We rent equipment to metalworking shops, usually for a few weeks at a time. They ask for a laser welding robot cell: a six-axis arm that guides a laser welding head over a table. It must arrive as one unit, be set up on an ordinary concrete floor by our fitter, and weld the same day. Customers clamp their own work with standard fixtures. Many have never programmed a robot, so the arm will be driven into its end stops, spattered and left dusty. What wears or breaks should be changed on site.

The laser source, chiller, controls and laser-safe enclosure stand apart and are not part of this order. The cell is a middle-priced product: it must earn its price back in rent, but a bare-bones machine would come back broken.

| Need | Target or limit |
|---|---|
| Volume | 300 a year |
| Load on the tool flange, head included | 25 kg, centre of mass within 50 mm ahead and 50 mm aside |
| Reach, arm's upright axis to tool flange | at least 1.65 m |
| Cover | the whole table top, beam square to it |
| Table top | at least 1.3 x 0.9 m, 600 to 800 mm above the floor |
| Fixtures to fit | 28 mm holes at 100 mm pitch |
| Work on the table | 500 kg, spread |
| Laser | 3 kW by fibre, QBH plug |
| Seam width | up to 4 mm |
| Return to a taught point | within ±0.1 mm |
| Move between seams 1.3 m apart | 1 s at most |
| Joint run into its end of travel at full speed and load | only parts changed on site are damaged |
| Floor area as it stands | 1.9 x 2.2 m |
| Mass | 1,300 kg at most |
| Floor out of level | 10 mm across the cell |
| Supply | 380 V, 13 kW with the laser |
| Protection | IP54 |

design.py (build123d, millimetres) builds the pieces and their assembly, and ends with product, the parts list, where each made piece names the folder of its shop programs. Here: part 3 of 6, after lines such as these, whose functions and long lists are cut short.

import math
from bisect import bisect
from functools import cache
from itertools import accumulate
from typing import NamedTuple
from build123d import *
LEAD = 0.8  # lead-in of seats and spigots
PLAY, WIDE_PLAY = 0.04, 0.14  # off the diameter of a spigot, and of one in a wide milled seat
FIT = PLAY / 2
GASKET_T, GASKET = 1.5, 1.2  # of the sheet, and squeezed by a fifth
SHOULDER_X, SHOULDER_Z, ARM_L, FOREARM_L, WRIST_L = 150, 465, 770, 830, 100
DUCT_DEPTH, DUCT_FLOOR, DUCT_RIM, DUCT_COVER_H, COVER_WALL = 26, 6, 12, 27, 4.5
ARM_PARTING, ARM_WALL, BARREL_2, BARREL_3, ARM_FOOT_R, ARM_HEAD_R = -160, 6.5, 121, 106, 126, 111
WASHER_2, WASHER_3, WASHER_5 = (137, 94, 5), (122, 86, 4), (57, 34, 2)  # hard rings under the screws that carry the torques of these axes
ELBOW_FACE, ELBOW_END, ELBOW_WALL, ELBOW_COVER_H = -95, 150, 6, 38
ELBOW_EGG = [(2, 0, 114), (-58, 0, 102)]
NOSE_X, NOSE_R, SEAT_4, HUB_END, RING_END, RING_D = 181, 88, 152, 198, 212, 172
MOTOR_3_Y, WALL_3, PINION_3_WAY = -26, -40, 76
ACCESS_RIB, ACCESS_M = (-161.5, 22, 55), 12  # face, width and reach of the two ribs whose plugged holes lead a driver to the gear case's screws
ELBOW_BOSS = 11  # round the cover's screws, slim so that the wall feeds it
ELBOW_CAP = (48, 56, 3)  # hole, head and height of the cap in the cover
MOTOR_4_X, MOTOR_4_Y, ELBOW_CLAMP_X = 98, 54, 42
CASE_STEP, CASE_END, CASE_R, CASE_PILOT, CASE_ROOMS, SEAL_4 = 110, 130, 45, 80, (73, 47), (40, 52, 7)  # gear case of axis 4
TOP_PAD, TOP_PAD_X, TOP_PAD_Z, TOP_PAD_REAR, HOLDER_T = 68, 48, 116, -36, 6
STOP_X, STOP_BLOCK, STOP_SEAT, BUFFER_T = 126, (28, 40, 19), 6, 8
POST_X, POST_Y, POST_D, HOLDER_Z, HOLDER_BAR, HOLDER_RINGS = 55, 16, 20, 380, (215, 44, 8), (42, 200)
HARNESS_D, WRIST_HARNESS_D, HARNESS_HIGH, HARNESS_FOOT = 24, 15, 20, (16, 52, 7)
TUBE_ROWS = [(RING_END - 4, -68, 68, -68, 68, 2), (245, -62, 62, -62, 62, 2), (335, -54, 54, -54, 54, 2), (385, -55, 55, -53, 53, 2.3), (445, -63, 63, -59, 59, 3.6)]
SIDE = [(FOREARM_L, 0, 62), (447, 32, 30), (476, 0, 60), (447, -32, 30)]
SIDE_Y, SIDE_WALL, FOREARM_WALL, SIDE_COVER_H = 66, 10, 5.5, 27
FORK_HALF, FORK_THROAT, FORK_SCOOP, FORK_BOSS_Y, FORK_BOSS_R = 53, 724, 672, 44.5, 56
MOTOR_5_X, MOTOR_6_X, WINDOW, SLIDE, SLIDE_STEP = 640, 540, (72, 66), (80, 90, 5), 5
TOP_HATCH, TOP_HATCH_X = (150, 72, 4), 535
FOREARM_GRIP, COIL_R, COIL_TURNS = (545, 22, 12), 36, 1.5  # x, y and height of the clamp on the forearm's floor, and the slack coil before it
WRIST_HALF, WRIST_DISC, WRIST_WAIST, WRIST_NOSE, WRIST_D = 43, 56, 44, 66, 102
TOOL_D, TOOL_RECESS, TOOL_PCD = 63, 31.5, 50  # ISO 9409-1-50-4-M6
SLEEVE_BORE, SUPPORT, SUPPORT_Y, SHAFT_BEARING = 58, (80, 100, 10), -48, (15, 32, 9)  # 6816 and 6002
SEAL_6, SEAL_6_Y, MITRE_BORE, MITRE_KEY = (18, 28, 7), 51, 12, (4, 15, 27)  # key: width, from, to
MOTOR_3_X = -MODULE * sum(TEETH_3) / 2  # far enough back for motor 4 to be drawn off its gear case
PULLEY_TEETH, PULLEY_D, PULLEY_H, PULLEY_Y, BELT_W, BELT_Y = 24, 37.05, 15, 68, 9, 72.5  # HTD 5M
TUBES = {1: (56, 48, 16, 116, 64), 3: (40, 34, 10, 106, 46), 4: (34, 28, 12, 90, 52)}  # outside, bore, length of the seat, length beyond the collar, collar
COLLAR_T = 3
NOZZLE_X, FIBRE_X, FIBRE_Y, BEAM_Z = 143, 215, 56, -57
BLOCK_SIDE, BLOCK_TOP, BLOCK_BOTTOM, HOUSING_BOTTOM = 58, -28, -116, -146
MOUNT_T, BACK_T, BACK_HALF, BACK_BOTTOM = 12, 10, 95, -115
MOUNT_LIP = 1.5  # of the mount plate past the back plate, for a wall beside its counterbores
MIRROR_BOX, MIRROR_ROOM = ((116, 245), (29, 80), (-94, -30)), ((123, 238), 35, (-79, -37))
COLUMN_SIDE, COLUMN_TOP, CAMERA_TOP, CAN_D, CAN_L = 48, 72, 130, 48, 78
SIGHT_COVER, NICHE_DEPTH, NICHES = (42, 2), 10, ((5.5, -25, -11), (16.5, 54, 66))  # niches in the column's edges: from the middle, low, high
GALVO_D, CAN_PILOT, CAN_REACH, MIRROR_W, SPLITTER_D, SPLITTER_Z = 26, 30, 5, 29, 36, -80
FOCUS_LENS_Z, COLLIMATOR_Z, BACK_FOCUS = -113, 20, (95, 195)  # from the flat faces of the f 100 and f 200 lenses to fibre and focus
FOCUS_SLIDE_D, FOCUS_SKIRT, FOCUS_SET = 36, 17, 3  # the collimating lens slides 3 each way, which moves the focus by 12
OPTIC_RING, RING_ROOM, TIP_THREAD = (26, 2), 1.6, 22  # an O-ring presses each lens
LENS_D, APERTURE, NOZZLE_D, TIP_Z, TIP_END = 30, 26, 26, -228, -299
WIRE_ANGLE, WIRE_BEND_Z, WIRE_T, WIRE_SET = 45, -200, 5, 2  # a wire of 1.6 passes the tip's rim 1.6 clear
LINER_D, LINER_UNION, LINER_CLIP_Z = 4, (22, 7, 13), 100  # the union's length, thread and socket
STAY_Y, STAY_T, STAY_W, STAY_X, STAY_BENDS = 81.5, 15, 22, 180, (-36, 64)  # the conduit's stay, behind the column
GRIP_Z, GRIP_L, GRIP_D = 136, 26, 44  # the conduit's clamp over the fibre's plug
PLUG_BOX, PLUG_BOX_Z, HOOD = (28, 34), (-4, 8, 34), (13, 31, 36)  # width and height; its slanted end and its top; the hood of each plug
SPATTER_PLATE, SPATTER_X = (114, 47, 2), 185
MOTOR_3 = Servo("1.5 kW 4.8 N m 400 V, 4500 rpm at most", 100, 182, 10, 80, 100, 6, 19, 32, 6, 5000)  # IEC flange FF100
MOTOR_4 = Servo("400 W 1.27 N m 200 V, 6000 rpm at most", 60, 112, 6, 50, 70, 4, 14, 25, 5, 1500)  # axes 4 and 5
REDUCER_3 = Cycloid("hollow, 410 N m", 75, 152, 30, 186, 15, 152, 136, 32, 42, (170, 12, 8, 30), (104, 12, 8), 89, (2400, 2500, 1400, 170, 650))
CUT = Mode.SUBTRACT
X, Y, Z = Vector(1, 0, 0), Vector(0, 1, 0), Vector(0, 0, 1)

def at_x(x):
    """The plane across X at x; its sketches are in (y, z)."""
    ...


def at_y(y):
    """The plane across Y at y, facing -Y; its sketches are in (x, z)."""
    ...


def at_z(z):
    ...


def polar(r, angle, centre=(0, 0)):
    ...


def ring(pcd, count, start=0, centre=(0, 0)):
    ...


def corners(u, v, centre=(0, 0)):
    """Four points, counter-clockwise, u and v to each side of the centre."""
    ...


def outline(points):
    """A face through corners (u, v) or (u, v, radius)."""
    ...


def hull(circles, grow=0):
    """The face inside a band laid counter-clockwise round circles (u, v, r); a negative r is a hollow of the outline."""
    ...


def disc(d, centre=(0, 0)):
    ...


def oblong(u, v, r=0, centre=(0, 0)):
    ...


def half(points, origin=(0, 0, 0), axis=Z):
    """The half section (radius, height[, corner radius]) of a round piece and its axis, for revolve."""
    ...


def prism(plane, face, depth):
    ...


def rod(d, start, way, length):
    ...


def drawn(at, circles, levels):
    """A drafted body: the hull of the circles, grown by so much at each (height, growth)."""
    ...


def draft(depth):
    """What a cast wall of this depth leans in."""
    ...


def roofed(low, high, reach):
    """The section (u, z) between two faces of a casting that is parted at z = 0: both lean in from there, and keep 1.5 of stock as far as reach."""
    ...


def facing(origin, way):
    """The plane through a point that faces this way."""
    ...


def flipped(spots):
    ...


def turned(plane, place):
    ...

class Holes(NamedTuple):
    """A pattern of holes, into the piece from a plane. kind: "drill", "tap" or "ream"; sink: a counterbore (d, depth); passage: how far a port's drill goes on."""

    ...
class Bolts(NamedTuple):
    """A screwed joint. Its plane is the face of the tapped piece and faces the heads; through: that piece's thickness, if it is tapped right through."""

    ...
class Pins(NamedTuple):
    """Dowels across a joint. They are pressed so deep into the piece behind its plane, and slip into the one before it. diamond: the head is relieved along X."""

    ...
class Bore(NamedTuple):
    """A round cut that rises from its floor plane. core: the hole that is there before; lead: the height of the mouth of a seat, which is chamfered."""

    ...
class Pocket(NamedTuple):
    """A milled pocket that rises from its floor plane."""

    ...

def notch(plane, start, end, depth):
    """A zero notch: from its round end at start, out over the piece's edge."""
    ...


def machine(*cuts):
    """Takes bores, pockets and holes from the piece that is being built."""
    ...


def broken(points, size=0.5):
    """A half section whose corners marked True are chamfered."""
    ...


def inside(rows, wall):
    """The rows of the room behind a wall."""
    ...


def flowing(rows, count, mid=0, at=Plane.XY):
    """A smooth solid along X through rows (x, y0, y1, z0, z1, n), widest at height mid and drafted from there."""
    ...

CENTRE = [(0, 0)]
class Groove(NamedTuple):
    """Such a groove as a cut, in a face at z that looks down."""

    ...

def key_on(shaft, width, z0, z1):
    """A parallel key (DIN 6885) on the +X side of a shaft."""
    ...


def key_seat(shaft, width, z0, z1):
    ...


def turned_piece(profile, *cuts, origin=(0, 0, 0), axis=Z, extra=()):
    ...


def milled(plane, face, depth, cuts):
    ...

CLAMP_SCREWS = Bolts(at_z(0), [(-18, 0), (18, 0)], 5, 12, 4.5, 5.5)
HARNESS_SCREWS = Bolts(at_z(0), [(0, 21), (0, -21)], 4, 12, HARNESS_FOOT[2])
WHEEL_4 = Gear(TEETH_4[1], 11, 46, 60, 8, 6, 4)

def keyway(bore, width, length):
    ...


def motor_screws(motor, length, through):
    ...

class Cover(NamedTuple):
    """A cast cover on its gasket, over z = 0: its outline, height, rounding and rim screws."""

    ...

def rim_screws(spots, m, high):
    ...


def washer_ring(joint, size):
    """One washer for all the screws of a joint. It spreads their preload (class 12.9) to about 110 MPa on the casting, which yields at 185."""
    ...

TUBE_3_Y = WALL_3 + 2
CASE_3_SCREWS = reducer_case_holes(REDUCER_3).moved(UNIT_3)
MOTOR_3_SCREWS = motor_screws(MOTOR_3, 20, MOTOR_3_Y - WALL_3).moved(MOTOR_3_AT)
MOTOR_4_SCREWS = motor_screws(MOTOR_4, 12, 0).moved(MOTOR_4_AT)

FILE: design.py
GEAR_CASE_SCREWS = Bolts(facing((CASE_END, 0, 0), -X), [polar(49, a) for a in (-112, -60, 60, 112)], 5, 40, CASE_END - MOTOR_4_X)
ELBOW_CLAMP_AT = facing((ELBOW_CLAMP_X, MOTOR_3_Y, 0), Y).location
ELBOW_CLAMP_TAPS = HARNESS_SCREWS.moved(ELBOW_CLAMP_AT).taps
CASE_4_SCREWS = Bolts(at_x(SEAT_4), ring(130, 12, 15), 5, 25, 14)
STOP_AT, NOSE_FLOOR = facing((STOP_X, ELBOW_FACE + STOP_SEAT, 0), -Y).location, -70
STOP_SCREWS = Bolts(at_z(0), [(0, 10), (0, -10)], 8, 25, 10, STOP_BLOCK[2] - 10, NOSE_FLOOR - ELBOW_FACE - STOP_SEAT)
STOP_SLOT = Pocket(turned(at_z(0), STOP_AT), oblong(STOP_BLOCK[0] + 20, STOP_BLOCK[1] + WIDE_PLAY, 5.5, (4, 0)), STOP_SEAT)
ELBOW_NOTCHES = [notch(at_y(ELBOW_FACE + 5), (0, BARREL_3 - 4), (0, BARREL_3 + 6), 5), notch(at_x(NOSE_X - 5), (0, NOSE_R - 6), (0, NOSE_R + 4), 5)]  # of axes 3 and 4
HOLDER_AT = Pos(TOP_PAD_X, 0, TOP_PAD_Z)
HOLDER_SCREWS = Bolts(at_z(0), corners(TOP_PAD / 2 - 8, TOP_PAD / 2 - 8), 5, 16, HOLDER_T)
ELBOW_GREASE = Holes(facing((0, MOTOR_3_Y - 2, 0), Y), [(15, 58), (15, -58)], 8, 12, "tap")
VENT_TAP = Holes(facing((119, 112, 0), X), CENTRE, 12, 10, "tap")
ACCESS_TAPS = Holes(facing((ACCESS_RIB[0], 0, 0), -X), GEAR_CASE_SCREWS.spots, ACCESS_M, 24, "tap")
ELBOW_CAP_HOLE = Bore(at_z(GASKET + ELBOW_COVER_H - COVER_WALL - 0.5), ELBOW_CAP[0], COVER_WALL + 0.5)
ELBOW_COVER_AT = facing((0, ELBOW_END, 0), Y).location
ELBOW_RIM = [polar(r - 6, a, (u, v)) for (u, v, r), angles in zip(ELBOW_EGG, ((-60, 0, 60), (120, 180, 240))) for a in angles]
ELBOW_COVER = Cover(ELBOW_EGG, ELBOW_COVER_H, 40, rim_screws([(round(u, 1), round(v, 1)) for u, v in ELBOW_RIM], 5, ELBOW_COVER_H))
ELBOW_CUTS = [
    Pocket(at_y(ELBOW_FACE), hull([(0, 0, 116), (STOP_X + 2, 0, 42)]) - disc(REDUCER_3.pilot - 10), 5),
    Bore(at_y(ELBOW_FACE + 31), REDUCER_3.pilot, 31, REDUCER_3.pilot - 6, 31),
    Bore(at_y(TUBE_3_Y), TUBES[3][4] + 4, 3),
    Bore(at_y(MOTOR_3_Y), TUBES[3][0], 12, 0, MOTOR_3_Y - TUBE_3_Y),
    Pocket(facing((0, ELBOW_END, 0), Y), hull(ELBOW_EGG, 3) - hull(ELBOW_EGG, -16), 5),
    Pocket(facing((MOTOR_3_X, MOTOR_3_Y, 0), Y), oblong(MOTOR_3.side + 4, MOTOR_3.side + 4, 25), 3),
    *[Bore(facing(p, Y), 20, 3) for p in ELBOW_CLAMP_TAPS.mouths],
    Bore(facing((MOTOR_3_X, MOTOR_3_Y - 4, 0), Y), MOTOR_3.pilot, 4, 0, 4),
    Bore(facing((MOTOR_3_X, WALL_3 - 1, 0), Y), PINION_3_WAY, 11),
    Bore(at_x(NOSE_X), 2 * NOSE_R + 8, 5, 136),
    Bore(at_x(SEAT_4), 146, NOSE_X - SEAT_4, 106),
    Bore(at_x(SEAT_4 - 19), 112, 19, 106, 19),
    Pocket(at_z(TOP_PAD_Z), oblong(150, 100, 11, ((TOP_PAD_REAR + TOP_PAD_X + TOP_PAD / 2) / 2, 0)), 3),
    CASE_3_SCREWS.taps, MOTOR_3_SCREWS.taps, CASE_4_SCREWS.taps, STOP_SCREWS.moved(STOP_AT).taps, HOLDER_SCREWS.moved(HOLDER_AT).taps, ELBOW_COVER.screws.moved(ELBOW_COVER_AT).taps, ELBOW_GREASE, VENT_TAP,
]


def egg_wire(y, circles, grow=0):
    return (at_y(y) * hull(circles, grow)).outer_wire()


@cache
def elbow_body():
    front, pad = TOP_PAD_X + TOP_PAD / 2, TOP_PAD / 2
    neck = [(0.5, 0, 107.5), (-1, 0, 107)]
    with BuildPart() as elbow:
        add(Solid.make_loft([egg_wire(ELBOW_FACE - 6, neck), egg_wire(ELBOW_FACE + 3, neck), egg_wire(-66, ELBOW_EGG), egg_wire(ELBOW_END + 2.5, ELBOW_EGG)], True))
        revolve(*half([(0, 0), (110, 0), (NOSE_R + 1, NOSE_X - 8), (NOSE_R, NOSE_X + 1.5), (NOSE_R, NOSE_X + 5), (0, NOSE_X + 5)], axis=X))
        extrude(at_y(170) * roofed(-200, NOSE_X, NOSE_R), 300, mode=Mode.INTERSECT)
        add(drawn(at_z, [(*p, 4) for p in corners(17, 11, (STOP_X - 4, ELBOW_FACE + 9))], [(-34, -0.9), (0, 0), (34, -0.9)]))
        extrude(at_x(-200) * roofed(ELBOW_FACE, ELBOW_END + 10, 114), 400, mode=Mode.INTERSECT)
        add(drawn(at_z, [(front - 4, pad - 4, 6), (TOP_PAD_REAR + 6, pad - 4, 6), (TOP_PAD_REAR + 6, 4 - pad, 6), (front - 4, 4 - pad, 6)], [(70, 2.5), (TOP_PAD_Z + 2, 0)]))
        revolve(*half([(0, 108), (14, 108), (11, 118.7), (0, 119)], (0, 112, 0), X))
        face, wide, reach = ACCESS_RIB
        for y in {round(p[0], 1) for p in GEAR_CASE_SCREWS.spots}:
            add(drawn(at_z, [(*p, 4) for p in corners(12, wide / 2 - 3, (face + 16, y))], [(-reach, draft(reach)), (0, 0), (reach, draft(reach))]))
    return elbow.part


def case_plan(*more):
    """The gear case, seen along axis 4: round the wheel, the screws and the pinion."""
    bosses = [(*p, 5.5) for p in GEAR_CASE_SCREWS.spots]
    return [(0, 0, CASE_R), *bosses[:2], *more, *bosses[2:]]


CASE_FRONT = case_plan((MOTOR_4_Y, 0, CASE_ROOMS[1] / 2 + 4))
CASE_REAR = case_plan((*polar(MOTOR_4.pcd / 2, -45, (MOTOR_4_Y, 0)), 4.5), (MOTOR_4_Y, 0, MOTOR_4.side / 2), (*polar(MOTOR_4.pcd / 2, 45, (MOTOR_4_Y, 0)), 4.5))


def case_trough(wall):
    """Room to draw the gear case back off its wheel."""
    start = 2 * MOTOR_4_X - CASE_END - 1 - wall
    return prism(at_x(start), hull(CASE_FRONT, 3 + wall), MOTOR_4_X + 2 - start)


@cache
def elbow_room():
    """The motors' room, open to the cover and through the nose."""
    wall = MOTOR_3_Y - 2
    with BuildPart() as room:
        extrude(at_y(ELBOW_END + 30) * hull(ELBOW_EGG, -ELBOW_WALL), ELBOW_END + 30 - wall)
        with BuildPart() as nose:
            revolve(*half([(0, 30), (98.5, 30), (87.5, SEAT_4 - 18, 5), (53, SEAT_4 - 18), (53, SEAT_4 + 2.5), (70, SEAT_4 + 2.5), (70, NOSE_X + 35), (0, NOSE_X + 35)], axis=X))
            extrude(at_z(-120) * outline([(0, wall), (0, -120), (SEAT_4 - 18, -120), (SEAT_4 - 18, NOSE_FLOOR), (MOTOR_4_X, NOSE_FLOOR), (MOTOR_4_X, wall, 4)]), 240, mode=CUT)
        add(case_trough(0))
        for u, v in ELBOW_COVER.screws.spots:
            revolve(*half([(0, ELBOW_END - 24), (3, ELBOW_END - 24), (ELBOW_BOSS / 2, ELBOW_END - 16), (ELBOW_BOSS / 2, ELBOW_END + 31), (0, ELBOW_END + 31)], (u, 0, v), Y), mode=CUT)
        add([rod(17, p - Y * 2, Y, 4.5) for p in ELBOW_CLAMP_TAPS.mouths], mode=CUT)
        extrude(facing((MOTOR_3_X, wall, 0), Y) * oblong(MOTOR_3.side + 2, MOTOR_3.side + 2, 24), 4.5, mode=CUT)
    return room.part


@cache
def elbow_chamber():
    """The gear chamber of axis 3."""
    with BuildPart() as room:
        extrude(at_y(WALL_3) * (hull(ELBOW_EGG, -ELBOW_WALL) & oblong(300, 300, 0, (MOTOR_4_X - ELBOW_WALL - 150, 0))), 22)
        add(Solid.make_loft([egg_wire(WALL_3 - 22, [(0.5, 0, 91), (ELBOW_EGG[1][0], 0, 90)]), egg_wire(WALL_3 - 31, [(0.5, 0, 88), (-34, 0, 86)])], True))
        add(rod(REDUCER_3.pilot - 6, (0, WALL_3 - 25, 0), -Y, 70))
        add(case_trough(5), mode=CUT)
    return room.part


def make_elbow():
    with BuildPart() as elbow:
        add(elbow_body())
        add([elbow_room(), elbow_chamber()], mode=CUT)
        machine(*ELBOW_CUTS, ELBOW_CLAMP_TAPS, ACCESS_TAPS, STOP_SLOT, *ELBOW_NOTCHES)
    return elbow.part


def make_elbow_cover():
    return ELBOW_COVER.machined(ELBOW_CAP_HOLE)


def make_elbow_gasket():
    return ELBOW_COVER.gasket()


SEAL_4_X, WHEEL_4_X = MOTOR_4_X + 3, CASE_END - 0.5 - WHEEL_4.width - WHEEL_4.hub_l
ROOM_4_X, PINION_4_END = WHEEL_4_X - 1.5, MOTOR_4_X + MOTOR_4.reach + 2
CASE_GREASE = Holes(facing((MOTOR_4_X, 0, 0), -X), [(0, 31.5), (0, -31.5)], 6, ROOM_4_X - MOTOR_4_X, "tap")
GEAR_CASE_BLANK = at_x(MOTOR_4_X), hull(CASE_REAR), CASE_END + 2 - MOTOR_4_X
GEAR_CASE_CUTS = [
    Pocket(at_x(CASE_END), hull(CASE_REAR, 1) - disc(CASE_PILOT - PLAY), 2),
    Pocket(at_x(CASE_STEP), hull(CASE_REAR, 1) - hull(CASE_FRONT), CASE_END - CASE_STEP),
    Bore(at_x(ROOM_4_X), CASE_ROOMS[0], CASE_END + 2 - ROOM_4_X, 0, CASE_END + 2 - ROOM_4_X),
    Bore(at_x(SEAL_4_X), SEAL_4[1], ROOM_4_X - SEAL_4_X, 0, ROOM_4_X - SEAL_4_X),
    Bore(facing((SEAL_4_X + 1, 0, 0), -X), SEAL_4[0] + 2, 4),
    Bore(facing((MOTOR_4_X + 4, MOTOR_4_Y, 0), -X), MOTOR_4.pilot, 4, 0, 4),
    Bore(facing((PINION_4_END, MOTOR_4_Y, 0), -X), CASE_ROOMS[1], PINION_4_END - MOTOR_4_X - 4),
    MOTOR_4_SCREWS.taps, GEAR_CASE_SCREWS.clear, CASE_GREASE,
]


def make_gear_case():
    """The grease room of the spur gears of axis 4. It is piloted in the reducer's back and carries the motor, so that one piece sets the mesh.."""
    return milled(*GEAR_CASE_BLANK, GEAR_CASE_CUTS)


def make_stop_block():
    """It stands in a slot of the elbow, whose walls take the blow."""
    with BuildPart() as block:
        extrude(oblong(*STOP_BLOCK[:2]), STOP_BLOCK[2])
        machine(STOP_SCREWS.clear)
    return block.part


def make_elbow_buffer():
    with BuildPart() as buffer:
        extrude(oblong(STOP_BLOCK[0] - 1, STOP_BLOCK[2] - STOP_SEAT - 1, 2), BUFFER_T)
    return buffer.part


# ---------------------------------------------------------------- conduit holder

POST_L = HOLDER_Z + 12 - TOP_PAD_Z - HOLDER_T
BAR_AT = facing((0, POST_Y - POST_D / 2, HOLDER_Z), -Y).location
HOLDER_CLAMPS = [Pos(x, 0, HOLDER_BAR[2]) for x in HOLDER_RINGS]
BAR_TAPS = [CLAMP_SCREWS._replace(through=HOLDER_BAR[2]).moved(place).taps for place in HOLDER_CLAMPS]


def make_holder_foot():
    with BuildPart() as foot:
        extrude(oblong(TOP_PAD, TOP_PAD, 4), HOLDER_T)
        machine(HOLDER_SCREWS.clear)
    return foot.part


def make_holder_post():
    with BuildPart() as post:
        extrude(disc(POST_D), POST_L)
    return post.part

def make_holder_bar():
    with BuildPart() as bar:
        extrude(oblong(*HOLDER_BAR[:2], 8, (sum(HOLDER_RINGS) / 2, 7)), HOLDER_BAR[2])
        machine(*BAR_TAPS)
    return bar.part


# ---------------------------------------------------------------- strain-wave reducers

ON_X, ON_Y = at_x(0).location, facing((0, 0, 0), Y).location
OUTPUT_4_X, OUTPUT_5_Y, SEAT_5, SEAT_6, OUTPUT_6_X = 186, 30, 53, 76, 90
HUB_SCREWS = Bolts(at_z(OUTPUT_4_X), ring(86, 12, 15), 6, 20, HUB_END - OUTPUT_4_X, 4)
CASE_5_SCREWS = Bolts(at_z(SEAT_5), ring(94, 8, 22.5), 4, 16, 8.5, SIDE_Y - SEAT_5 - 8.5, 9)
OUTPUT_5_SCREWS = Bolts(facing((0, 0, OUTPUT_5_Y), -Z), ring(46, 6, 30), 6, 20, 7 + WASHER_5[2], through=11)
CASE_6_SCREWS = Bolts(at_z(WRIST_NOSE), ring(84, 8, 22.5), 4, 25, 16.5, 4.5)
TOOL_FLANGE_SCREWS = Bolts(at_z(OUTPUT_6_X), ring(44, 8, 22.5), 4, 12, 5.5, WRIST_L - OUTPUT_6_X - 5.5)
HUB_DOWEL = Pins(-HUB_SCREWS.plane, [(46, 0)], 4, 10, 5, diamond=True)  # pressed into the link, like those of the carriers
OUTPUT_5_DOWEL = Pins(-OUTPUT_5_SCREWS.plane, [(23, 0)], 4, 14, 7, diamond=True)  # right through the web; the washer ring keeps it in
OUTPUT_6_DOWEL = Pins(-TOOL_FLANGE_SCREWS.plane, [(21.5, 0)], 4, 10, 5, diamond=True)
GEAR_CASE_TAPS = GEAR_CASE_SCREWS.moved(ON_X.inverse()).taps
OUTPUT_5_RING, CASE_6_PILOT = 56, 56


def strain_wave_4():
    """Hollow: circular spline with the crossed roller's outer ring, flexspline with the output, wave generator. The bearing bears a tilt of 580 N m; forearm, head and payload put 297 on it."""
    recess, neck, collar = CASE_PILOT / 2, SEAL_4[0] / 2, CASE_END - 0.5
    case = [(23.3, CASE_END + 2.5), (recess, CASE_END + 2.5), (recess, CASE_END), (55, CASE_END), (56 - FIT, CASE_END + 1), (56 - FIT, SEAT_4), (71, SEAT_4), (71, 166), (59, 166), (59, 180), (50.3, 180), (50.3, 156), (42.3, 152), (42.3, 136), (23.3, 136)]
    output = [(23.3, 176), (23.3, OUTPUT_4_X), (55.5, OUTPUT_4_X), (56 - FIT, 185.5), (56 - FIT, 181), (50, 181), (50, 160), (42, 156), (42, 138), (41, 138), (41, 166), (36, 166), (36, 176)]
    wave = [(18, 103), (neck - 1, 103), (neck, 105), (neck, WHEEL_4_X), (23 - FIT, WHEEL_4_X), (23 - FIT, collar), (26, collar), (26, collar + 2), (23, collar + 2), (23, 139), (40.7, 139), (40.7, 150), (23, 150), (23, 185), (18, 185)]
    return (turned_piece(case, CASE_4_SCREWS.moved(ON_X.inverse()).clear, GEAR_CASE_TAPS, Groove(CASE_PILOT, CASE_END)), turned_piece(output, HUB_SCREWS.taps, HUB_DOWEL.slip()),
            turned_piece(wave, extra=[key_on(WHEEL_4.bore, WHEEL_4.key, WHEEL_4_X + 1, collar - 1)]))


def strain_wave_5():
    case = [(7.3, SIDE_Y), (52, SIDE_Y), (52, SEAT_5), (42 - FIT, SEAT_5), (42 - FIT, 35), (41, 34), (33.3, 34), (33.3, 44), (28.3, 47), (28.3, 61), (7.3, 61)]
    output = [(0, OUTPUT_5_Y), (32.5, OUTPUT_5_Y), (33 - FIT, 30.5), (33 - FIT, 43), (28, 46), (28, 59), (27, 59), (27, 41), (0, 41)]
    wave = [(0, 42), (6.99, 42), (6.99, 49), (26.7, 49), (26.7, 58), (6.99, 58), (6.99, 83), (0, 83)]
    return turned_piece(case, CASE_5_SCREWS.clear), turned_piece(output, OUTPUT_5_SCREWS.taps, OUTPUT_5_DOWEL.slip(), Groove(OUTPUT_5_RING - 2, OUTPUT_5_Y)), turned_piece(wave, extra=[key_on(MOTOR_4.shaft, MOTOR_4.key, PULLEY_Y + 1, 82)])


def strain_wave_6():
    case = [(6.3, 50), (27, 50), (28 - FIT, 51), (28 - FIT, WRIST_NOSE), (49, WRIST_NOSE), (49, SEAT_6), (36 - FIT, SEAT_6), (36 - FIT, 87), (28.3, 87), (28.3, 72), (25.3, 69), (25.3, 56), (6.3, 56)]
    output = [(0, OUTPUT_6_X), (27.5, OUTPUT_6_X), (28 - FIT, 89.5), (28 - FIT, 74), (25, 71), (25, 58), (24, 58), (24, 79), (0, 79)]
    wave = [(0, 12), (5.99, 12), (5.99, 30), (7.5, 30), (7.5, 49), (5.99, 49), (5.99, 59), (23.7, 59), (23.7, 67), (5.99, 67), (5.99, 77), (0, 77)]
    return (turned_piece(case, CASE_6_SCREWS._replace(grip=SEAT_6 - WRIST_NOSE, sunk=0).clear, Groove(CASE_6_PILOT, WRIST_NOSE)), turned_piece(output, TOOL_FLANGE_SCREWS.taps, OUTPUT_6_DOWEL.slip()),
            turned_piece(wave, extra=[key_on(MITRE_BORE, *MITRE_KEY)]))


# ---------------------------------------------------------------- forearm

RING_SCREWS = Bolts(at_z(HUB_END), ring(RING_D - 16, 16, 11.25), 5, 25, RING_END - HUB_END, through=HUB_END - NOSE_X - 1)
RING_DOWEL = Pins(RING_SCREWS.plane, [(RING_D / 2 - 8, 0)], 4, 10, 5)
HUB_NOTCH = notch(at_z(NOSE_X + 1), (0, NOSE_R - 6), (0, NOSE_R), HUB_END - NOSE_X - 1)
HUB_SPIGOT, TUBE_4_X = 116, OUTPUT_4_X + COLLAR_T
FOREARM_HUB = broken([
    (56, NOSE_X + 1, True), (RING_D / 2 - 2, NOSE_X + 1, True), (RING_D / 2 - 2, HUB_END, True), ((HUB_SPIGOT - WIDE_PLAY) / 2, HUB_END), ((HUB_SPIGOT - WIDE_PLAY) / 2, HUB_END + 4, True),
    (TUBES[4][0] / 2, HUB_END + 4), (TUBES[4][0] / 2, TUBE_4_X, True), (TUBES[4][4] / 2 + 0.5, TUBE_4_X), (TUBES[4][4] / 2 + 0.5, OUTPUT_4_X), (56, OUTPUT_4_X)], LEAD)


def make_forearm_hub():
    return turned_piece(FOREARM_HUB, RING_SCREWS.taps, HUB_SCREWS.clear, HUB_DOWEL.press(), RING_DOWEL.press(), HUB_NOTCH)


def side_of(x, way):
    """On the forearm's side face, with X toward the wrist."""
    return facing((x, way * SIDE_Y, 0), Y * way).location


SIDES = (1, -1)
SLIDES = (side_of(MOTOR_5_X, 1), side_of(MOTOR_6_X, -1))
UNIT_5, SUPPORT_AT = Pos(FOREARM_L, 0, 0) * ON_Y, Pos(FOREARM_L, 0, 0) * at_y(0).location
SIDE_RIM = [*[(x, z) for x in (450, 520, 590, 660, 730, 795) for z in (57, -57)], *[(FOREARM_L + 49.4, z) for z in (28.5, -28.5)], (421, 0)]
SIDE_COVER = Cover(SIDE, SIDE_COVER_H, 14, rim_screws(SIDE_RIM, 4, SIDE_COVER_H))
COVER_PLUG = Bolts(at_z(GASKET + SIDE_COVER_H), [(FOREARM_L, 0)], 6, 6, 0, through=COVER_WALL, kind="ISO7380")
FOREARM_CLAMP_AT = Pos(*FOREARM_GRIP[:2], FOREARM_WALL - SIDE[0][2])
FOREARM_CLAMP_SCREWS = Bolts(facing((0, 0, 0), -Z), HARNESS_SCREWS.spots, 4, 12, FOREARM_WALL, through=HARNESS_FOOT[2], kind="ISO7380")  # from below
FOREARM_CLAMP_HOLES = FOREARM_CLAMP_SCREWS.moved(FOREARM_CLAMP_AT).clear
FORK_NOTCH = notch(at_z(FORK_BOSS_R - 5), (FOREARM_L, FORK_BOSS_Y + 4), (FOREARM_L, FORK_BOSS_Y - 2), 5)
SLIDE_SCREWS = Bolts(at_z(0), corners(24, 39), 4, 12, SLIDE[2], through=SIDE_WALL)
SLIDE_MOTOR = Pos(0, 0, -SLIDE_STEP)
SLIDE_MOTOR_SCREWS = motor_screws(MOTOR_4, 14, SLIDE[2] + SLIDE_STEP).moved(SLIDE_MOTOR)
TENSIONER, TENSIONER_X = (12, 26, 8), 52
TENSIONER_SCREWS = Bolts(at_z(0), [(TENSIONER_X, 8.5), (TENSIONER_X, -8.5)], 4, 16, TENSIONER[2], through=SIDE_WALL)
JACK_SCREW = Bolts(facing((TENSIONER_X + TENSIONER[0] / 2, 0, 3), X), CENTRE, 3, 20, 2, through=TENSIONER[0])
TOP_Z = SIDE[0][2]
TOP_HATCH_AT = Pos(TOP_HATCH_X, 0, TOP_Z - 1)
TOP_HATCH_SCREWS = Bolts(at_z(0), [(u, v) for u in (-67, 0, 67) for v in (29, -29)], 4, 12, GASKET + TOP_HATCH[2], through=8, kind="ISO7380")
TOP_WINDOW = oblong(118, 42, 11)
USER_PORTS = Holes(at_z(TOP_HATCH_SCREWS.grip), [(u, v) for u in (-52, -30, -8) for v in (10, -10)], 6, TOP_HATCH[2], "tap")
TOP_BOSSES = Holes(at_z(TOP_Z + 3), [(x, y) for x in (465, 635) for y in (48, -48)], 6, 8, "tap", False)
CIRCLIP_GROOVE = Bore(turned(at_z(SUPPORT[2] - SUPPORT_Y), SUPPORT_AT), 103.5, 3.15)
RING_FACE = Pocket(at_x(RING_END), disc(RING_D + 6) - disc(143), 5)
FOREARM_CUTS = [
    *[Pocket(turned(at_z(0), side_of(0, way)), hull(SIDE, 3), 4) for way in SIDES],
    Bore(turned(at_z(SEAT_5), UNIT_5), 104.5, SIDE_Y - SEAT_5, 78),
    Bore(turned(at_z(FORK_BOSS_Y - 1), UNIT_5), 84, SEAT_5 - FORK_BOSS_Y + 1, 78, SEAT_5 - FORK_BOSS_Y + 1),
    Bore(turned(at_z(-SUPPORT_Y), SUPPORT_AT), SUPPORT[1], SIDE_Y + SUPPORT_Y, 88, SIDE_Y + SUPPORT_Y),
    Bore(turned(at_z(FORK_BOSS_Y - 1), SUPPORT_AT), 94, 5, 88),
    Bore(facing((HUB_END, 0, 0), -X), RING_D + 6, 5, HUB_SPIGOT - 6),
    Bore(facing((HUB_END + 5, 0, 0), -X), HUB_SPIGOT, 5, HUB_SPIGOT - 6, 5),
    Pocket(turned(at_z(0), TOP_HATCH_AT), oblong(TOP_HATCH[0] + 1, TOP_HATCH[1] + 1, 10.5), 1),
    Pocket(turned(at_z(-9), TOP_HATCH_AT), TOP_WINDOW, 9),
    CASE_5_SCREWS.moved(UNIT_5).taps, RING_SCREWS.moved(ON_X).clear._replace(plane=facing((HUB_END, 0, 0), -X)), TOP_HATCH_SCREWS.moved(TOP_HATCH_AT).taps, TOP_BOSSES,
    RING_DOWEL.moved(ON_X).slip(),
    *[SIDE_COVER.screws.moved(side_of(0, way)).taps for way in SIDES],
    *[screws.moved(place).taps for place in SLIDES for screws in (SLIDE_SCREWS, TENSIONER_SCREWS)],
]


def fork_slot(grow):
    """Above and below the parting; it is scooped back toward both faces."""
    def plan(z, throat):
        a = FORK_HALF - draft(abs(z))
        return (at_z(z) * hull([(930, a - 10, 10), (throat + 40, a - 40, 40), (throat + 40, 40 - a, 40), (930, 10 - a, 10)], grow)).outer_wire()

    return [Solid.make_loft([plan(way * z, throat - grow * z / 40) for z, throat in ((0, FORK_THROAT), (22, FORK_THROAT - 5), (44, FORK_THROAT - 21), (66, FORK_SCOOP - 6))]) for way in SIDES]


@cache
def forearm_body():
    with BuildPart() as bosses:
        add(rod(2 * FORK_BOSS_R, (FOREARM_L, -60, 0), Y, 120))
        extrude(at_x(FOREARM_L - 70) * outline([(y * (FORK_BOSS_Y - draft(abs(z))), z) for y, z in ((1, 0), (1, 60), (-1, 60), (-1, 0), (-1, -60), (1, -60))]), 140, mode=CUT)
    with BuildPart() as flange:
        extrude(at_x(HUB_END - 6) * disc(RING_D), RING_END - HUB_END + 12)
        extrude(at_y(100) * roofed(HUB_END, RING_END, RING_D / 2), 200, mode=Mode.INTERSECT)
        revolve(*half([(0, RING_END), (74, RING_END), (60, RING_END + 14), (0, RING_END + 14)], axis=X))
    with BuildPart() as forearm:
        extrude(at_y(SIDE_Y + 6) * hull(SIDE), 2 * SIDE_Y + 12)
        extrude(at_x(400) * roofed(-SIDE_Y, SIDE_Y, TOP_Z), 520, mode=Mode.INTERSECT)
        add(fork_slot(0), mode=CUT)
        add(bosses.part)
        add(flowing(TUBE_ROWS, 12))
        add(flange.part)
        for x, y in TOP_BOSSES.spots:
            revolve(*half([(0, TOP_Z - 1), (10, TOP_Z - 1), (9, TOP_Z + 3), (0, TOP_Z + 3)], (x, y, 0)))
    return forearm.part


def fork_cores():
    """Through the two cheeks."""
    return [rod(d, (FOREARM_L, way * 40, 0), Y * way, 50) for way, d in zip(SIDES, (78, 88))]


@cache
def forearm_room():
    y, z, rows = SIDE_Y - SIDE_WALL, TOP_Z - FOREARM_WALL, inside(TUBE_ROWS, FOREARM_WALL)
    with BuildPart() as room:
        extrude(at_x(434) * oblong(2 * y, 2 * z, 8), FORK_THROAT - 434)
        extrude(at_y(SIDE_Y) * hull(SIDE, -FOREARM_WALL), 2 * SIDE_Y, mode=Mode.INTERSECT)
        add(fork_slot(6), mode=CUT)
        extrude(at_z(z - 3.5) * oblong(TOP_HATCH[0] + 4, TOP_HATCH[1] + 4, 10, (TOP_HATCH_X, 0)), 6, mode=CUT)
        add([rod(18, (*p, z - 6), Z, 8) for p in TOP_BOSSES.spots], mode=CUT)
        add(flowing([(RING_END + 6, -60, 60, -60, 60, 2), *rows[1:-1], (440, -53, 53, -51, 51, 3.4)], 12))
        add(rod(HUB_SPIGOT - 6, (HUB_END - 35, 0, 0), X, 60))
        for x in (MOTOR_5_X, MOTOR_6_X):
            extrude(at_y(SIDE_Y + 25) * oblong(WINDOW[0] + 2, WINDOW[1] + 2, 6, (x, 0)), 2 * SIDE_Y + 50)
    return room.part


def make_forearm():
    with BuildPart() as forearm:
        add(forearm_body())
        add([forearm_room(), *fork_cores()], mode=CUT)
        machine(*FOREARM_CUTS, FOREARM_CLAMP_HOLES, CIRCLIP_GROOVE, RING_FACE, FORK_NOTCH)
    return forearm.part


def make_side_cover():
    return SIDE_COVER.machined(COVER_PLUG.taps)


def make_side_gasket():
    return SIDE_COVER.gasket()


def make_top_hatch():
    with BuildPart() as hatch:
        extrude(at_z(GASKET) * oblong(*TOP_HATCH[:2], 10), TOP_HATCH[2])
        machine(TOP_HATCH_SCREWS.clear, USER_PORTS)
    return hatch.part


def make_top_gasket():
    with BuildPart() as gasket:
        extrude(oblong(*TOP_HATCH[:2], 10) - TOP_WINDOW, GASKET_T)
        machine(TOP_HATCH_SCREWS.clear)
    return gasket.part


SLIDE_CUTS = [
    Pocket(facing((0, 0, 0), -Z), oblong(SLIDE[0] + 2, SLIDE[1] + 2) - oblong(MOTOR_4.side + 2, MOTOR_4.side + 2, 5), SLIDE_STEP),
    Bore(facing((0, 0, SLIDE[2]), -Z), MOTOR_4.pilot, SLIDE[2] + SLIDE_STEP, 0, SLIDE[2] + SLIDE_STEP),
    *[Pocket(facing((0, 0, SLIDE[2]), -Z), hull([(u - 3, v, 2.25), (u + 3, v, 2.25)]), SLIDE[2]) for u, v in SLIDE_SCREWS.spots],
    SLIDE_MOTOR_SCREWS.taps,
]


def make_motor_slide():
    """Left bare, so that the motor's earth reaches the forearm.."""
    with BuildPart() as slide:
        extrude(at_z(-SLIDE_STEP) * oblong(*SLIDE[:2], 4), SLIDE[2] + SLIDE_STEP)
        machine(*SLIDE_CUTS)
    return slide.part


def make_tension_block():
    with BuildPart() as block:
        extrude(oblong(*TENSIONER[:2], 0, (TENSIONER_X, 0)), TENSIONER[2])
        machine(TENSIONER_SCREWS.clear, JACK_SCREW.taps)
    return block.part


PULLEY = broken([(7, 0, True), (10.2, 0), (10.2, 2), (21, 2), (21, 4), (PULLEY_D / 2, 4), (PULLEY_D / 2, PULLEY_H), (7, PULLEY_H, True)])
PULLEY_GROOVES = [Pocket(at_z(4), hull([(*polar(PULLEY_D / 2 - 0.55, a), 1.6), (*polar(PULLEY_D / 2 + 0.8, a), 1.9)]), PULLEY_H - 4) for a in range(0, 360, 360 // PULLEY_TEETH)]
PULLEY_TAP = Holes(facing((0, PULLEY_D / 2, 9.5), Y), CENTRE, 4, PULLEY_D / 2 - 6, "tap")


def make_pulley():
    """HTD 5M with one flange."""
    return turned_piece(PULLEY, *PULLEY_GROOVES, keyway(MOTOR_4.shaft, MOTOR_4.key, PULLEY_H), PULLEY_TAP)


# ---------------------------------------------------------------- wrist

OFF_Y = at_y(0).location
SLEEVE_SCREWS = Bolts(at_z(WRIST_HALF), ring(68, 6, 30), 4, 20, 12, 5)
WEB_5 = OUTPUT_5_Y - OUTPUT_5_SCREWS.grip + WASHER_5[2]
WRIST_GREASE = [Holes(facing(Z * way * WRIST_WAIST, Z * way), CENTRE, 6, WRIST_WAIST - SLEEVE_BORE / 2 + 1, "tap") for way in SIDES]  # fill and drain
WRIST_NOTCH = notch(facing((0, WRIST_HALF - 5, 0), Y), (0, 2 - WRIST_DISC), (0, -WRIST_DISC - 4), 5)
WRIST_CUTS = [
    *[Bore(facing((0, way * WRIST_HALF, 0), Y * way), 2 * FORK_BOSS_R + 3, 9, core) for way, core in zip(SIDES, (80, SLEEVE_BORE - 6))],
    Bore(facing((0, OUTPUT_5_Y + 3, 0), Y), 86, WRIST_HALF - OUTPUT_5_Y - 3, 60),
    Bore(facing((0, OUTPUT_5_Y, 0), Y), 66, 3, 26, 3),
    Bore(at_y(WEB_5), SLEEVE_BORE, WRIST_HALF + WEB_5, 26, WRIST_HALF + WEB_5),
    Bore(at_x(WRIST_NOSE), WRIST_D + 4, 5, 50),
    Bore(at_x(49), CASE_6_PILOT, WRIST_NOSE - 49, 36, WRIST_NOSE - 49),
    OUTPUT_5_SCREWS.moved(ON_Y).clear, OUTPUT_5_DOWEL.moved(ON_Y).press(OUTPUT_5_Y - WEB_5), SLEEVE_SCREWS.moved(OFF_Y).taps, CASE_6_SCREWS.moved(ON_X).taps,
]


@cache
def wrist_body():
    spool = [(WRIST_DISC, WRIST_HALF + 6), (WRIST_DISC, 23, 4), (WRIST_WAIST, 16, 8)]
    with BuildPart() as wrist:
        revolve(*half([(0, WRIST_HALF + 6), *spool, *flipped(spool[::-1]), (0, -WRIST_HALF - 6)], axis=Y))
        extrude(at_x(-70) * roofed(-WRIST_HALF, WRIST_HALF, WRIST_DISC), 140, mode=Mode.INTERSECT)
        revolve(*half([(0, 0), (38, 0), (41, 38, 15), (WRIST_D / 2, 54, 6), (WRIST_D / 2, WRIST_NOSE + 4), (0, WRIST_NOSE + 4)], axis=X))
        extrude(at_y(70) * roofed(-80, WRIST_NOSE, WRIST_D / 2), 140, mode=Mode.INTERSECT)
    return wrist.part


@cache
def wrist_room():
    with BuildPart() as room:
        revolve(*half([(0, -70), (SLEEVE_BORE / 2 - 3, -70), (SLEEVE_BORE / 2 - 3, WEB_5 - 2), (13, WEB_5 - 2), (13, OUTPUT_5_Y + 2), (30, OUTPUT_5_Y + 2), (30, OUTPUT_5_Y + 5), (40, OUTPUT_5_Y + 5), (40, 70), (0, 70)], axis=Y))
        revolve(*half([(0, 0), (18, 0), (18, 51), (25, 51), (25, 92), (0, 92)], axis=X))
    return room.part


def make_wrist_body():
    with BuildPart() as wrist:
        add(wrist_body())
        add(wrist_room(), mode=CUT)
        machine(*WRIST_CUTS, *WRIST_GREASE, WRIST_NOTCH)
    return wrist.part


def make_washer_ring_5():
    return washer_ring(OUTPUT_5_SCREWS, WASHER_5)


SHAFT_BEARINGS = (30, PULLEY_Y - SHAFT_BEARING[2])
RING_SEAT = SHAFT_BEARING[1] / 2 - 0.01  # N7
SPIGOT_R, SLEEVE_RING, SLEEVE_RING_Y = SLEEVE_BORE / 2 - FIT, (55.5, 1.5), 36
SUPPORT_SLEEVE = broken([
    (RING_SEAT, 30, True), (SPIGOT_R, 30, True), (SPIGOT_R, SLEEVE_RING_Y - 1), (SLEEVE_RING[0] / 2, SLEEVE_RING_Y - 1), (SLEEVE_RING[0] / 2, SLEEVE_RING_Y + 1), (SPIGOT_R, SLEEVE_RING_Y + 1),
    (SPIGOT_R, WRIST_HALF), (43, WRIST_HALF), (43, -SUPPORT_Y), (SUPPORT[0] / 2 + 0.005, -SUPPORT_Y), (SUPPORT[0] / 2 + 0.005, 60, True), (22, 60), (22, PULLEY_Y, True),
    (RING_SEAT, PULLEY_Y, True), (RING_SEAT, SHAFT_BEARINGS[1]), (SEAL_6[1] / 2, SHAFT_BEARINGS[1], True), (SEAL_6[1] / 2, SEAL_6_Y), (11.5, SEAL_6_Y), (11.5, 39), (RING_SEAT, 39)])
SHAFT_SEAT, TRACK = SHAFT_BEARING[0] / 2 + 0.003, (SHAFT_BEARINGS[0] + SHAFT_BEARING[2], SHAFT_BEARINGS[1] - 4)  # k5; the seal's track, from and to
CROSS_SHAFT = broken([
    (0, 12), (5.99, 12, True), (5.99, SHAFT_BEARINGS[0]), (SHAFT_SEAT, SHAFT_BEARINGS[0], True), (SHAFT_SEAT, TRACK[0]), (SEAL_6[0] / 2, TRACK[0], True), (SEAL_6[0] / 2, TRACK[1]),
    (SHAFT_SEAT, SHAFT_BEARINGS[1] - 0.5), (SHAFT_SEAT, PULLEY_Y - 1), (6.99, PULLEY_Y), (6.99, 83, True), (0, 83)], 0.3)
SHAFT_KEYS = [(MOTOR_4.shaft, MOTOR_4.key, 69.5, 81.5), (MITRE_BORE, *MITRE_KEY)]
KEY_SEATS = [key_seat(*size) for size in SHAFT_KEYS]


def make_support_sleeve():
    """Carries the wrist in the fork's bearing, and the cross shaft in two of its own: an open one in the wrist's grease and, beyond the seal, a sealed one.."""
    return turned_piece(SUPPORT_SLEEVE, SLEEVE_SCREWS.clear)


def make_cross_shaft():
    """The seal runs on a hardened and ground collar, which no bearing is pressed over."""
    return turned_piece(CROSS_SHAFT, *KEY_SEATS)


WRIST_RING = broken([(36, SEAT_6, True), (WRIST_D / 2, SEAT_6, True), (WRIST_D / 2, 87, True), (36, 87)])
WRIST_RING_HOLES = CASE_6_SCREWS._replace(plane=at_z(SEAT_6), grip=CASE_6_SCREWS.grip - SEAT_6 + WRIST_NOSE).clear
RING_NOTCH = notch(at_z(84), (0, -33), (0, -WRIST_D / 2 - 2), 3)


def make_wrist_ring():
    return turned_piece(WRIST_RING, WRIST_RING_HOLES, RING_NOTCH)


TOOL_FLANGE = broken([(0, OUTPUT_6_X), (28, OUTPUT_6_X), (28, OUTPUT_6_X - 2, True), (TOOL_D / 2 - 0.01, OUTPUT_6_X - 2), (TOOL_D / 2 - 0.01, WRIST_L, True), (TOOL_RECESS / 2, WRIST_L, True), (TOOL_RECESS / 2, WRIST_L - 5), (0, WRIST_L - 5)])
TOOL_SCREWS = Bolts(at_z(WRIST_L), ring(TOOL_PCD, 4, 45), 6, 16, 7, MOUNT_T - 7, 12)
TOOL_DOWEL = Holes(at_z(WRIST_L), [(0, TOOL_PCD / 2)], 6, 6, "ream", False)
TOOL_NOTCH = notch(facing((0, 0, OUTPUT_6_X + 2), -Z), (0, TOOL_D / 2 + 0.5), (0, TOOL_D / 2 + 4), 4)


def make_tool_flange():
    """ISO 9409-1-50-4-M6."""
    return turned_piece(TOOL_FLANGE, TOOL_FLANGE_SCREWS.clear, TOOL_SCREWS.taps, TOOL_DOWEL, OUTPUT_6_DOWEL.press(), TOOL_NOTCH)


# ---------------------------------------------------------------- welding head

def water_way(x, y, z, length):
    """A passage along Y, drilled from a port at each end."""
    return [Holes(facing((x, y + way * length / 2, z), Y * way), CENTRE, 5, 6, "tap", False, passage=length / 2 + 0.5) for way in SIDES]


BEAM, FOCUS_Z = [(NOZZLE_X, 0)], FOCUS_LENS_Z - BACK_FOCUS[1]
BLOCK_BACK, BLOCK_FRONT, BLOCK_HALF = NOZZLE_X - BLOCK_SIDE / 2, NOZZLE_X + BLOCK_SIDE / 2, BLOCK_SIDE / 2
(BOX_X0, BOX_X1), (BOX_Y0, BOX_Y1), (BOX_Z0, BOX_Z1) = MIRROR_BOX
MOUNT_HALF, SLOT_H, SLOT_HALF, LENS_T, GLASS_T, LID_T = 35, 12, 19, 6, 5, 3
SLEEVE_Z, FIBRE_Z = FOCUS_LENS_Z + LENS_T + RING_ROOM, COLLIMATOR_Z + LENS_T + BACK_FOCUS[0]
COLLIMATOR_AT, SIGHT_AT = Pos(FIBRE_X, FIBRE_Y, COLLIMATOR_Z), facing((BOX_X1, (BOX_Y0 + BOX_Y1) / 2, -58), X).location
MOUNT_SCREWS = TOOL_SCREWS._replace(plane=facing((0, 0, 0), -Z))
BACK_SCREWS = Bolts(at_z(-MOUNT_T), [(BLOCK_BACK - BACK_T / 2, y) for y in (-24, 0, 24)], 5, 16, 6.5, MOUNT_T - 6.5, sink_d=9)
BLOCK_SCREWS = Bolts(facing((BLOCK_BACK, 0, 0), -X), [(y, -z) for y in (21, -21) for z in (BEAM_Z, BLOCK_BOTTOM + 20)], 5, 16, BACK_T - 2, 2)
CAMERA_SCREWS = Bolts(at_z(BLOCK_TOP), ring(52, 4, 45, BEAM[0]), 3, 12, 6)
BOX_SCREWS = Bolts(facing((NOZZLE_X, BOX_Y0, BEAM_Z), Y), corners(14, 14), 4, 12, MIRROR_ROOM[1] - BOX_Y0)
HOUSING_SCREWS = Bolts(facing((NOZZLE_X, 0, BLOCK_BOTTOM), -Z), [(u, v) for u in (-23, 14) for v in (23.5, -23.5)], 4, 30, 24, BLOCK_BOTTOM - HOUSING_BOTTOM - 24)
DRAWER_SCREWS = Bolts(facing((BLOCK_FRONT, 0, BLOCK_BOTTOM - SLOT_H / 2), X), [(24, 0), (-24, 0)], 3, 12, 6, kind="knurled")
NOZZLE_SCREWS = Bolts(facing((NOZZLE_X, 0, HOUSING_BOTTOM), -Z), ring(46, 4, 45), 3, 12, 6)
WIRE_SCREWS = Bolts(facing((BLOCK_BACK, 0, HOUSING_BOTTOM + 6), -X), [(9, 0), (-9, 0)], 5, 12, WIRE_T)
LID_SCREWS = Bolts(facing((0, BOX_Y1, 0), Y), [(x, -z) for x in (BOX_X0 + 4, 180, BOX_X1 - 4) for z in (BOX_Z0 + 4, BOX_Z1 - 4)], 3, 10, GASKET + LID_T)
SIGHT_SCREWS = Bolts(at_z(0), corners(15, 15), 3, 8, GASKET + SIGHT_COVER[1], through=8, kind="ISO7380")
COLUMN_SCREWS = Bolts(facing((FIBRE_X, FIBRE_Y, BOX_Z1), Z), corners(12, 19), 3, 10, NICHES[0][1] - BOX_Z1, COLUMN_TOP - NICHES[0][1], 7, sink_d=7)
FIBRE_SCREWS = Bolts(facing((FIBRE_X, FIBRE_Y, COLUMN_TOP), Z), corners(19, 19), 3, 16, 6, through=8)
FOCUS_SCREW = Bolts(facing((0, FOCUS_SLIDE_D / 2, -8), Y), CENTRE, 4, 10, (COLUMN_SIDE - FOCUS_SLIDE_D) / 2, through=6)
STAY_SCREWS = Bolts(facing((BLOCK_BACK - BACK_T, STAY_Y + STAY_T / 2, 0), -X), [(0, -z) for z in (BACK_BOTTOM + 10, BACK_BOTTOM + 50)], 5, 30, STAY_W, through=BACK_T)
GRIP_SCREWS = Bolts(at_y(STAY_Y), [(STAY_X, GRIP_Z + 6), (STAY_X, GRIP_Z + GRIP_L - 7)], 5, 20, 7.5, through=STAY_T)
LINER_CLIP_AT, LINER_CLIP = facing((STAY_X, STAY_Y + STAY_T, LINER_CLIP_Z), Y).location, Vector(8, 0, 3.5)
LINER_CLIP_SCREW = Bolts(at_z(0), CENTRE, 4, 10, 2)
PLUG_BOX_SCREWS = Bolts(at_y(FIBRE_Y - COLUMN_SIDE / 2), [(FIBRE_X, 13), (FIBRE_X, 23)], 3, 30, 25, PLUG_BOX[1] - 25, (COLUMN_SIDE - FOCUS_SLIDE_D) / 2 + 0.5)
HOODS = [Pos(FIBRE_X + way * PLUG_BOX[0] / 4, FIBRE_Y - (COLUMN_SIDE + PLUG_BOX[1]) / 2, PLUG_BOX_Z[2]) for way in SIDES]
BOX_INLETS = [((FIBRE_X, 24, PLUG_BOX_Z[0] - 4), Z), ((FIBRE_X - PLUG_BOX[0] / 2 - 4, 18, 16), X)]
SPATTER_AT = facing((SPATTER_X, (BOX_Y0 + BOX_Y1) / 2, BOX_Z0), -Z)
SPATTER_SCREWS = Bolts(SPATTER_AT, [(u, v) for u in (-50, 0, 50) for v in (18, -18)], 3, 8, SPATTER_PLATE[2], kind="ISO7380")
SPLITTER_TAP = Holes(facing((BLOCK_FRONT, 0, -42), X), CENTRE, 4, 12, "tap")
GAS_PORT = Holes(facing((NOZZLE_X, BLOCK_HALF, HOUSING_BOTTOM + 11), Y), CENTRE, 5, 5, "tap", False)
WATER_Z = BOX_Z0 + 8
WATER_PORTS = Holes(facing((0, FIBRE_Y, BOX_Z0), -Z), [(180, 0), (225, 0)], 5, 6, "tap")
WATER_PLUG = Holes(facing((BOX_X1, FIBRE_Y, WATER_Z), X), CENTRE, 8, 10, "tap", False)
COLUMN_WATER, BLOCK_WATER = water_way(FIBRE_X + 19.5, FIBRE_Y, -5.5, COLUMN_SIDE), water_way(NOZZLE_X + 21.5, 0, FOCUS_LENS_Z + 9, BLOCK_SIDE)
FIBRE_WATER = [Holes(Plane((*polar(21, a), 30), Z, (*polar(1, a), 0)), CENTRE, 5, 5, "tap", False) for a in (30, -30)]
CAN_SCREWS = Bolts(at_z(0), ring(37, 4, 45), 3, 40, 35, CAN_L - 35, 7)
CANS = [Plane((FIBRE_X, BOX_Y0, BEAM_Z), X, -Y).location, Plane((NOZZLE_X, FIBRE_Y, BOX_Z1), -X, Z).location]
GALVO_TURN = 135  # from its can's key pin to the face of its mirror
GALVOS = [place * Rot(0, 0, GALVO_TURN) for place in CANS]
# Pins clock the mirror box, the cans, the galvanometers and the splitter's cell, each within 0.12 degree
BOX_DOWELS = Pins(BOX_SCREWS.plane, [(17, 0), (-17, 0)], 3, 8, 4)
CAN_DOWEL = Pins(CAN_SCREWS.plane, [(-19.5, 0)], 3, 8, 4, diamond=True)
GALVO_PIN = Pins(facing((CAN_D / 2, 0, 54), X), CENTRE, 3, 14, 14)
SPLITTER_PIN = Pins(facing((NOZZLE_X, -BLOCK_HALF, SPLITTER_Z + 6), -Y), CENTRE, 3, 14, 14)
FITTINGS = [
    *[Plane(p, Y, -Z).location for p in WATER_PORTS.mouths],
    *[Plane(port.plane.origin, way, port.plane.z_dir).location for port, way in zip((*COLUMN_WATER, *BLOCK_WATER), (-Z, Z, -X, Z))],
    *[FIBRE_SCREWS.plane.location * port.plane.location for port in FIBRE_WATER], GAS_PORT.plane.location,
]


MOUNT_PLAN = outline([(BLOCK_BACK + MOUNT_LIP, MOUNT_HALF), (-MOUNT_HALF - 1, MOUNT_HALF, 20), (-MOUNT_HALF - 1, -MOUNT_HALF, 20), (BLOCK_BACK + MOUNT_LIP, -MOUNT_HALF)])
MOUNT_BLANK = at_z(-MOUNT_T), MOUNT_PLAN, MOUNT_T + 4
MOUNT_CUTS = [
    Pocket(at_z(0), oblong(2 * MOUNT_HALF + 90, 2 * MOUNT_HALF + 4, 0, (40, 0)) - disc(TOOL_RECESS - PLAY), 4),
    MOUNT_SCREWS.clear, BACK_SCREWS.clear, Holes(at_z(0), [(TOOL_PCD / 2, 0)], 6, MOUNT_T, "ream"),
]


def make_mount_plate():
    """Fits ISO 9409-1-50-4-M6."""
    return milled(*MOUNT_BLANK, MOUNT_CUTS)


BACK_BLANK = at_x(BLOCK_BACK - BACK_T), outline([(MOUNT_HALF, -MOUNT_T), (-MOUNT_HALF, -MOUNT_T), (-BACK_HALF, -55, 6), (-BACK_HALF, BACK_BOTTOM, 6), (BACK_HALF, BACK_BOTTOM, 6), (BACK_HALF, -55, 6)]), BACK_T
BACK_CUTS = [BLOCK_SCREWS.clear, BACK_SCREWS.taps, STAY_SCREWS.taps]


def make_back_plate():
    return milled(*BACK_BLANK, BACK_CUTS)


RAMP = (3, 1)  # on the edge under which the drawer's seal slides in
BLOCK_BLANK = at_y(BLOCK_HALF), outline([(BLOCK_BACK, BLOCK_TOP), (BLOCK_BACK, BLOCK_BOTTOM), (BLOCK_FRONT - RAMP[0], BLOCK_BOTTOM), (BLOCK_FRONT, BLOCK_BOTTOM + RAMP[1]), (BLOCK_FRONT, BLOCK_TOP)]), BLOCK_SIDE

BLOCK_CUTS = [
    Bore(facing((NOZZLE_X, 0, SPLITTER_Z), Z), SPLITTER_D, BLOCK_TOP - SPLITTER_Z, 0, BLOCK_TOP - SPLITTER_Z),
    Bore(facing((NOZZLE_X, 0, FOCUS_LENS_Z), Z), LENS_D + 0.1, SPLITTER_Z - FOCUS_LENS_Z, 0, SPLITTER_Z - FOCUS_LENS_Z),
    Bore(facing((NOZZLE_X, 0, FOCUS_LENS_Z + 1), -Z), APERTURE, FOCUS_LENS_Z + 1 - BLOCK_BOTTOM, 0, FOCUS_LENS_Z + 1 - BLOCK_BOTTOM),
    Holes(BOX_SCREWS.plane, CENTRE, APERTURE, BLOCK_HALF - 10),
    BLOCK_SCREWS.taps, CAMERA_SCREWS.taps, BOX_SCREWS.taps, BOX_DOWELS.press(), HOUSING_SCREWS.taps, SPLITTER_TAP, SPLITTER_PIN.press(12), *BLOCK_WATER,
]


def make_focus_block():
    """Cooled by a drilled passage beside the lens and over the cover glass."""
    return milled(*BLOCK_BLANK, BLOCK_CUTS)


HOUSING_BLANK = at_z(HOUSING_BOTTOM), oblong(BLOCK_SIDE, BLOCK_SIDE, 0, BEAM[0]), BLOCK_BOTTOM - HOUSING_BOTTOM
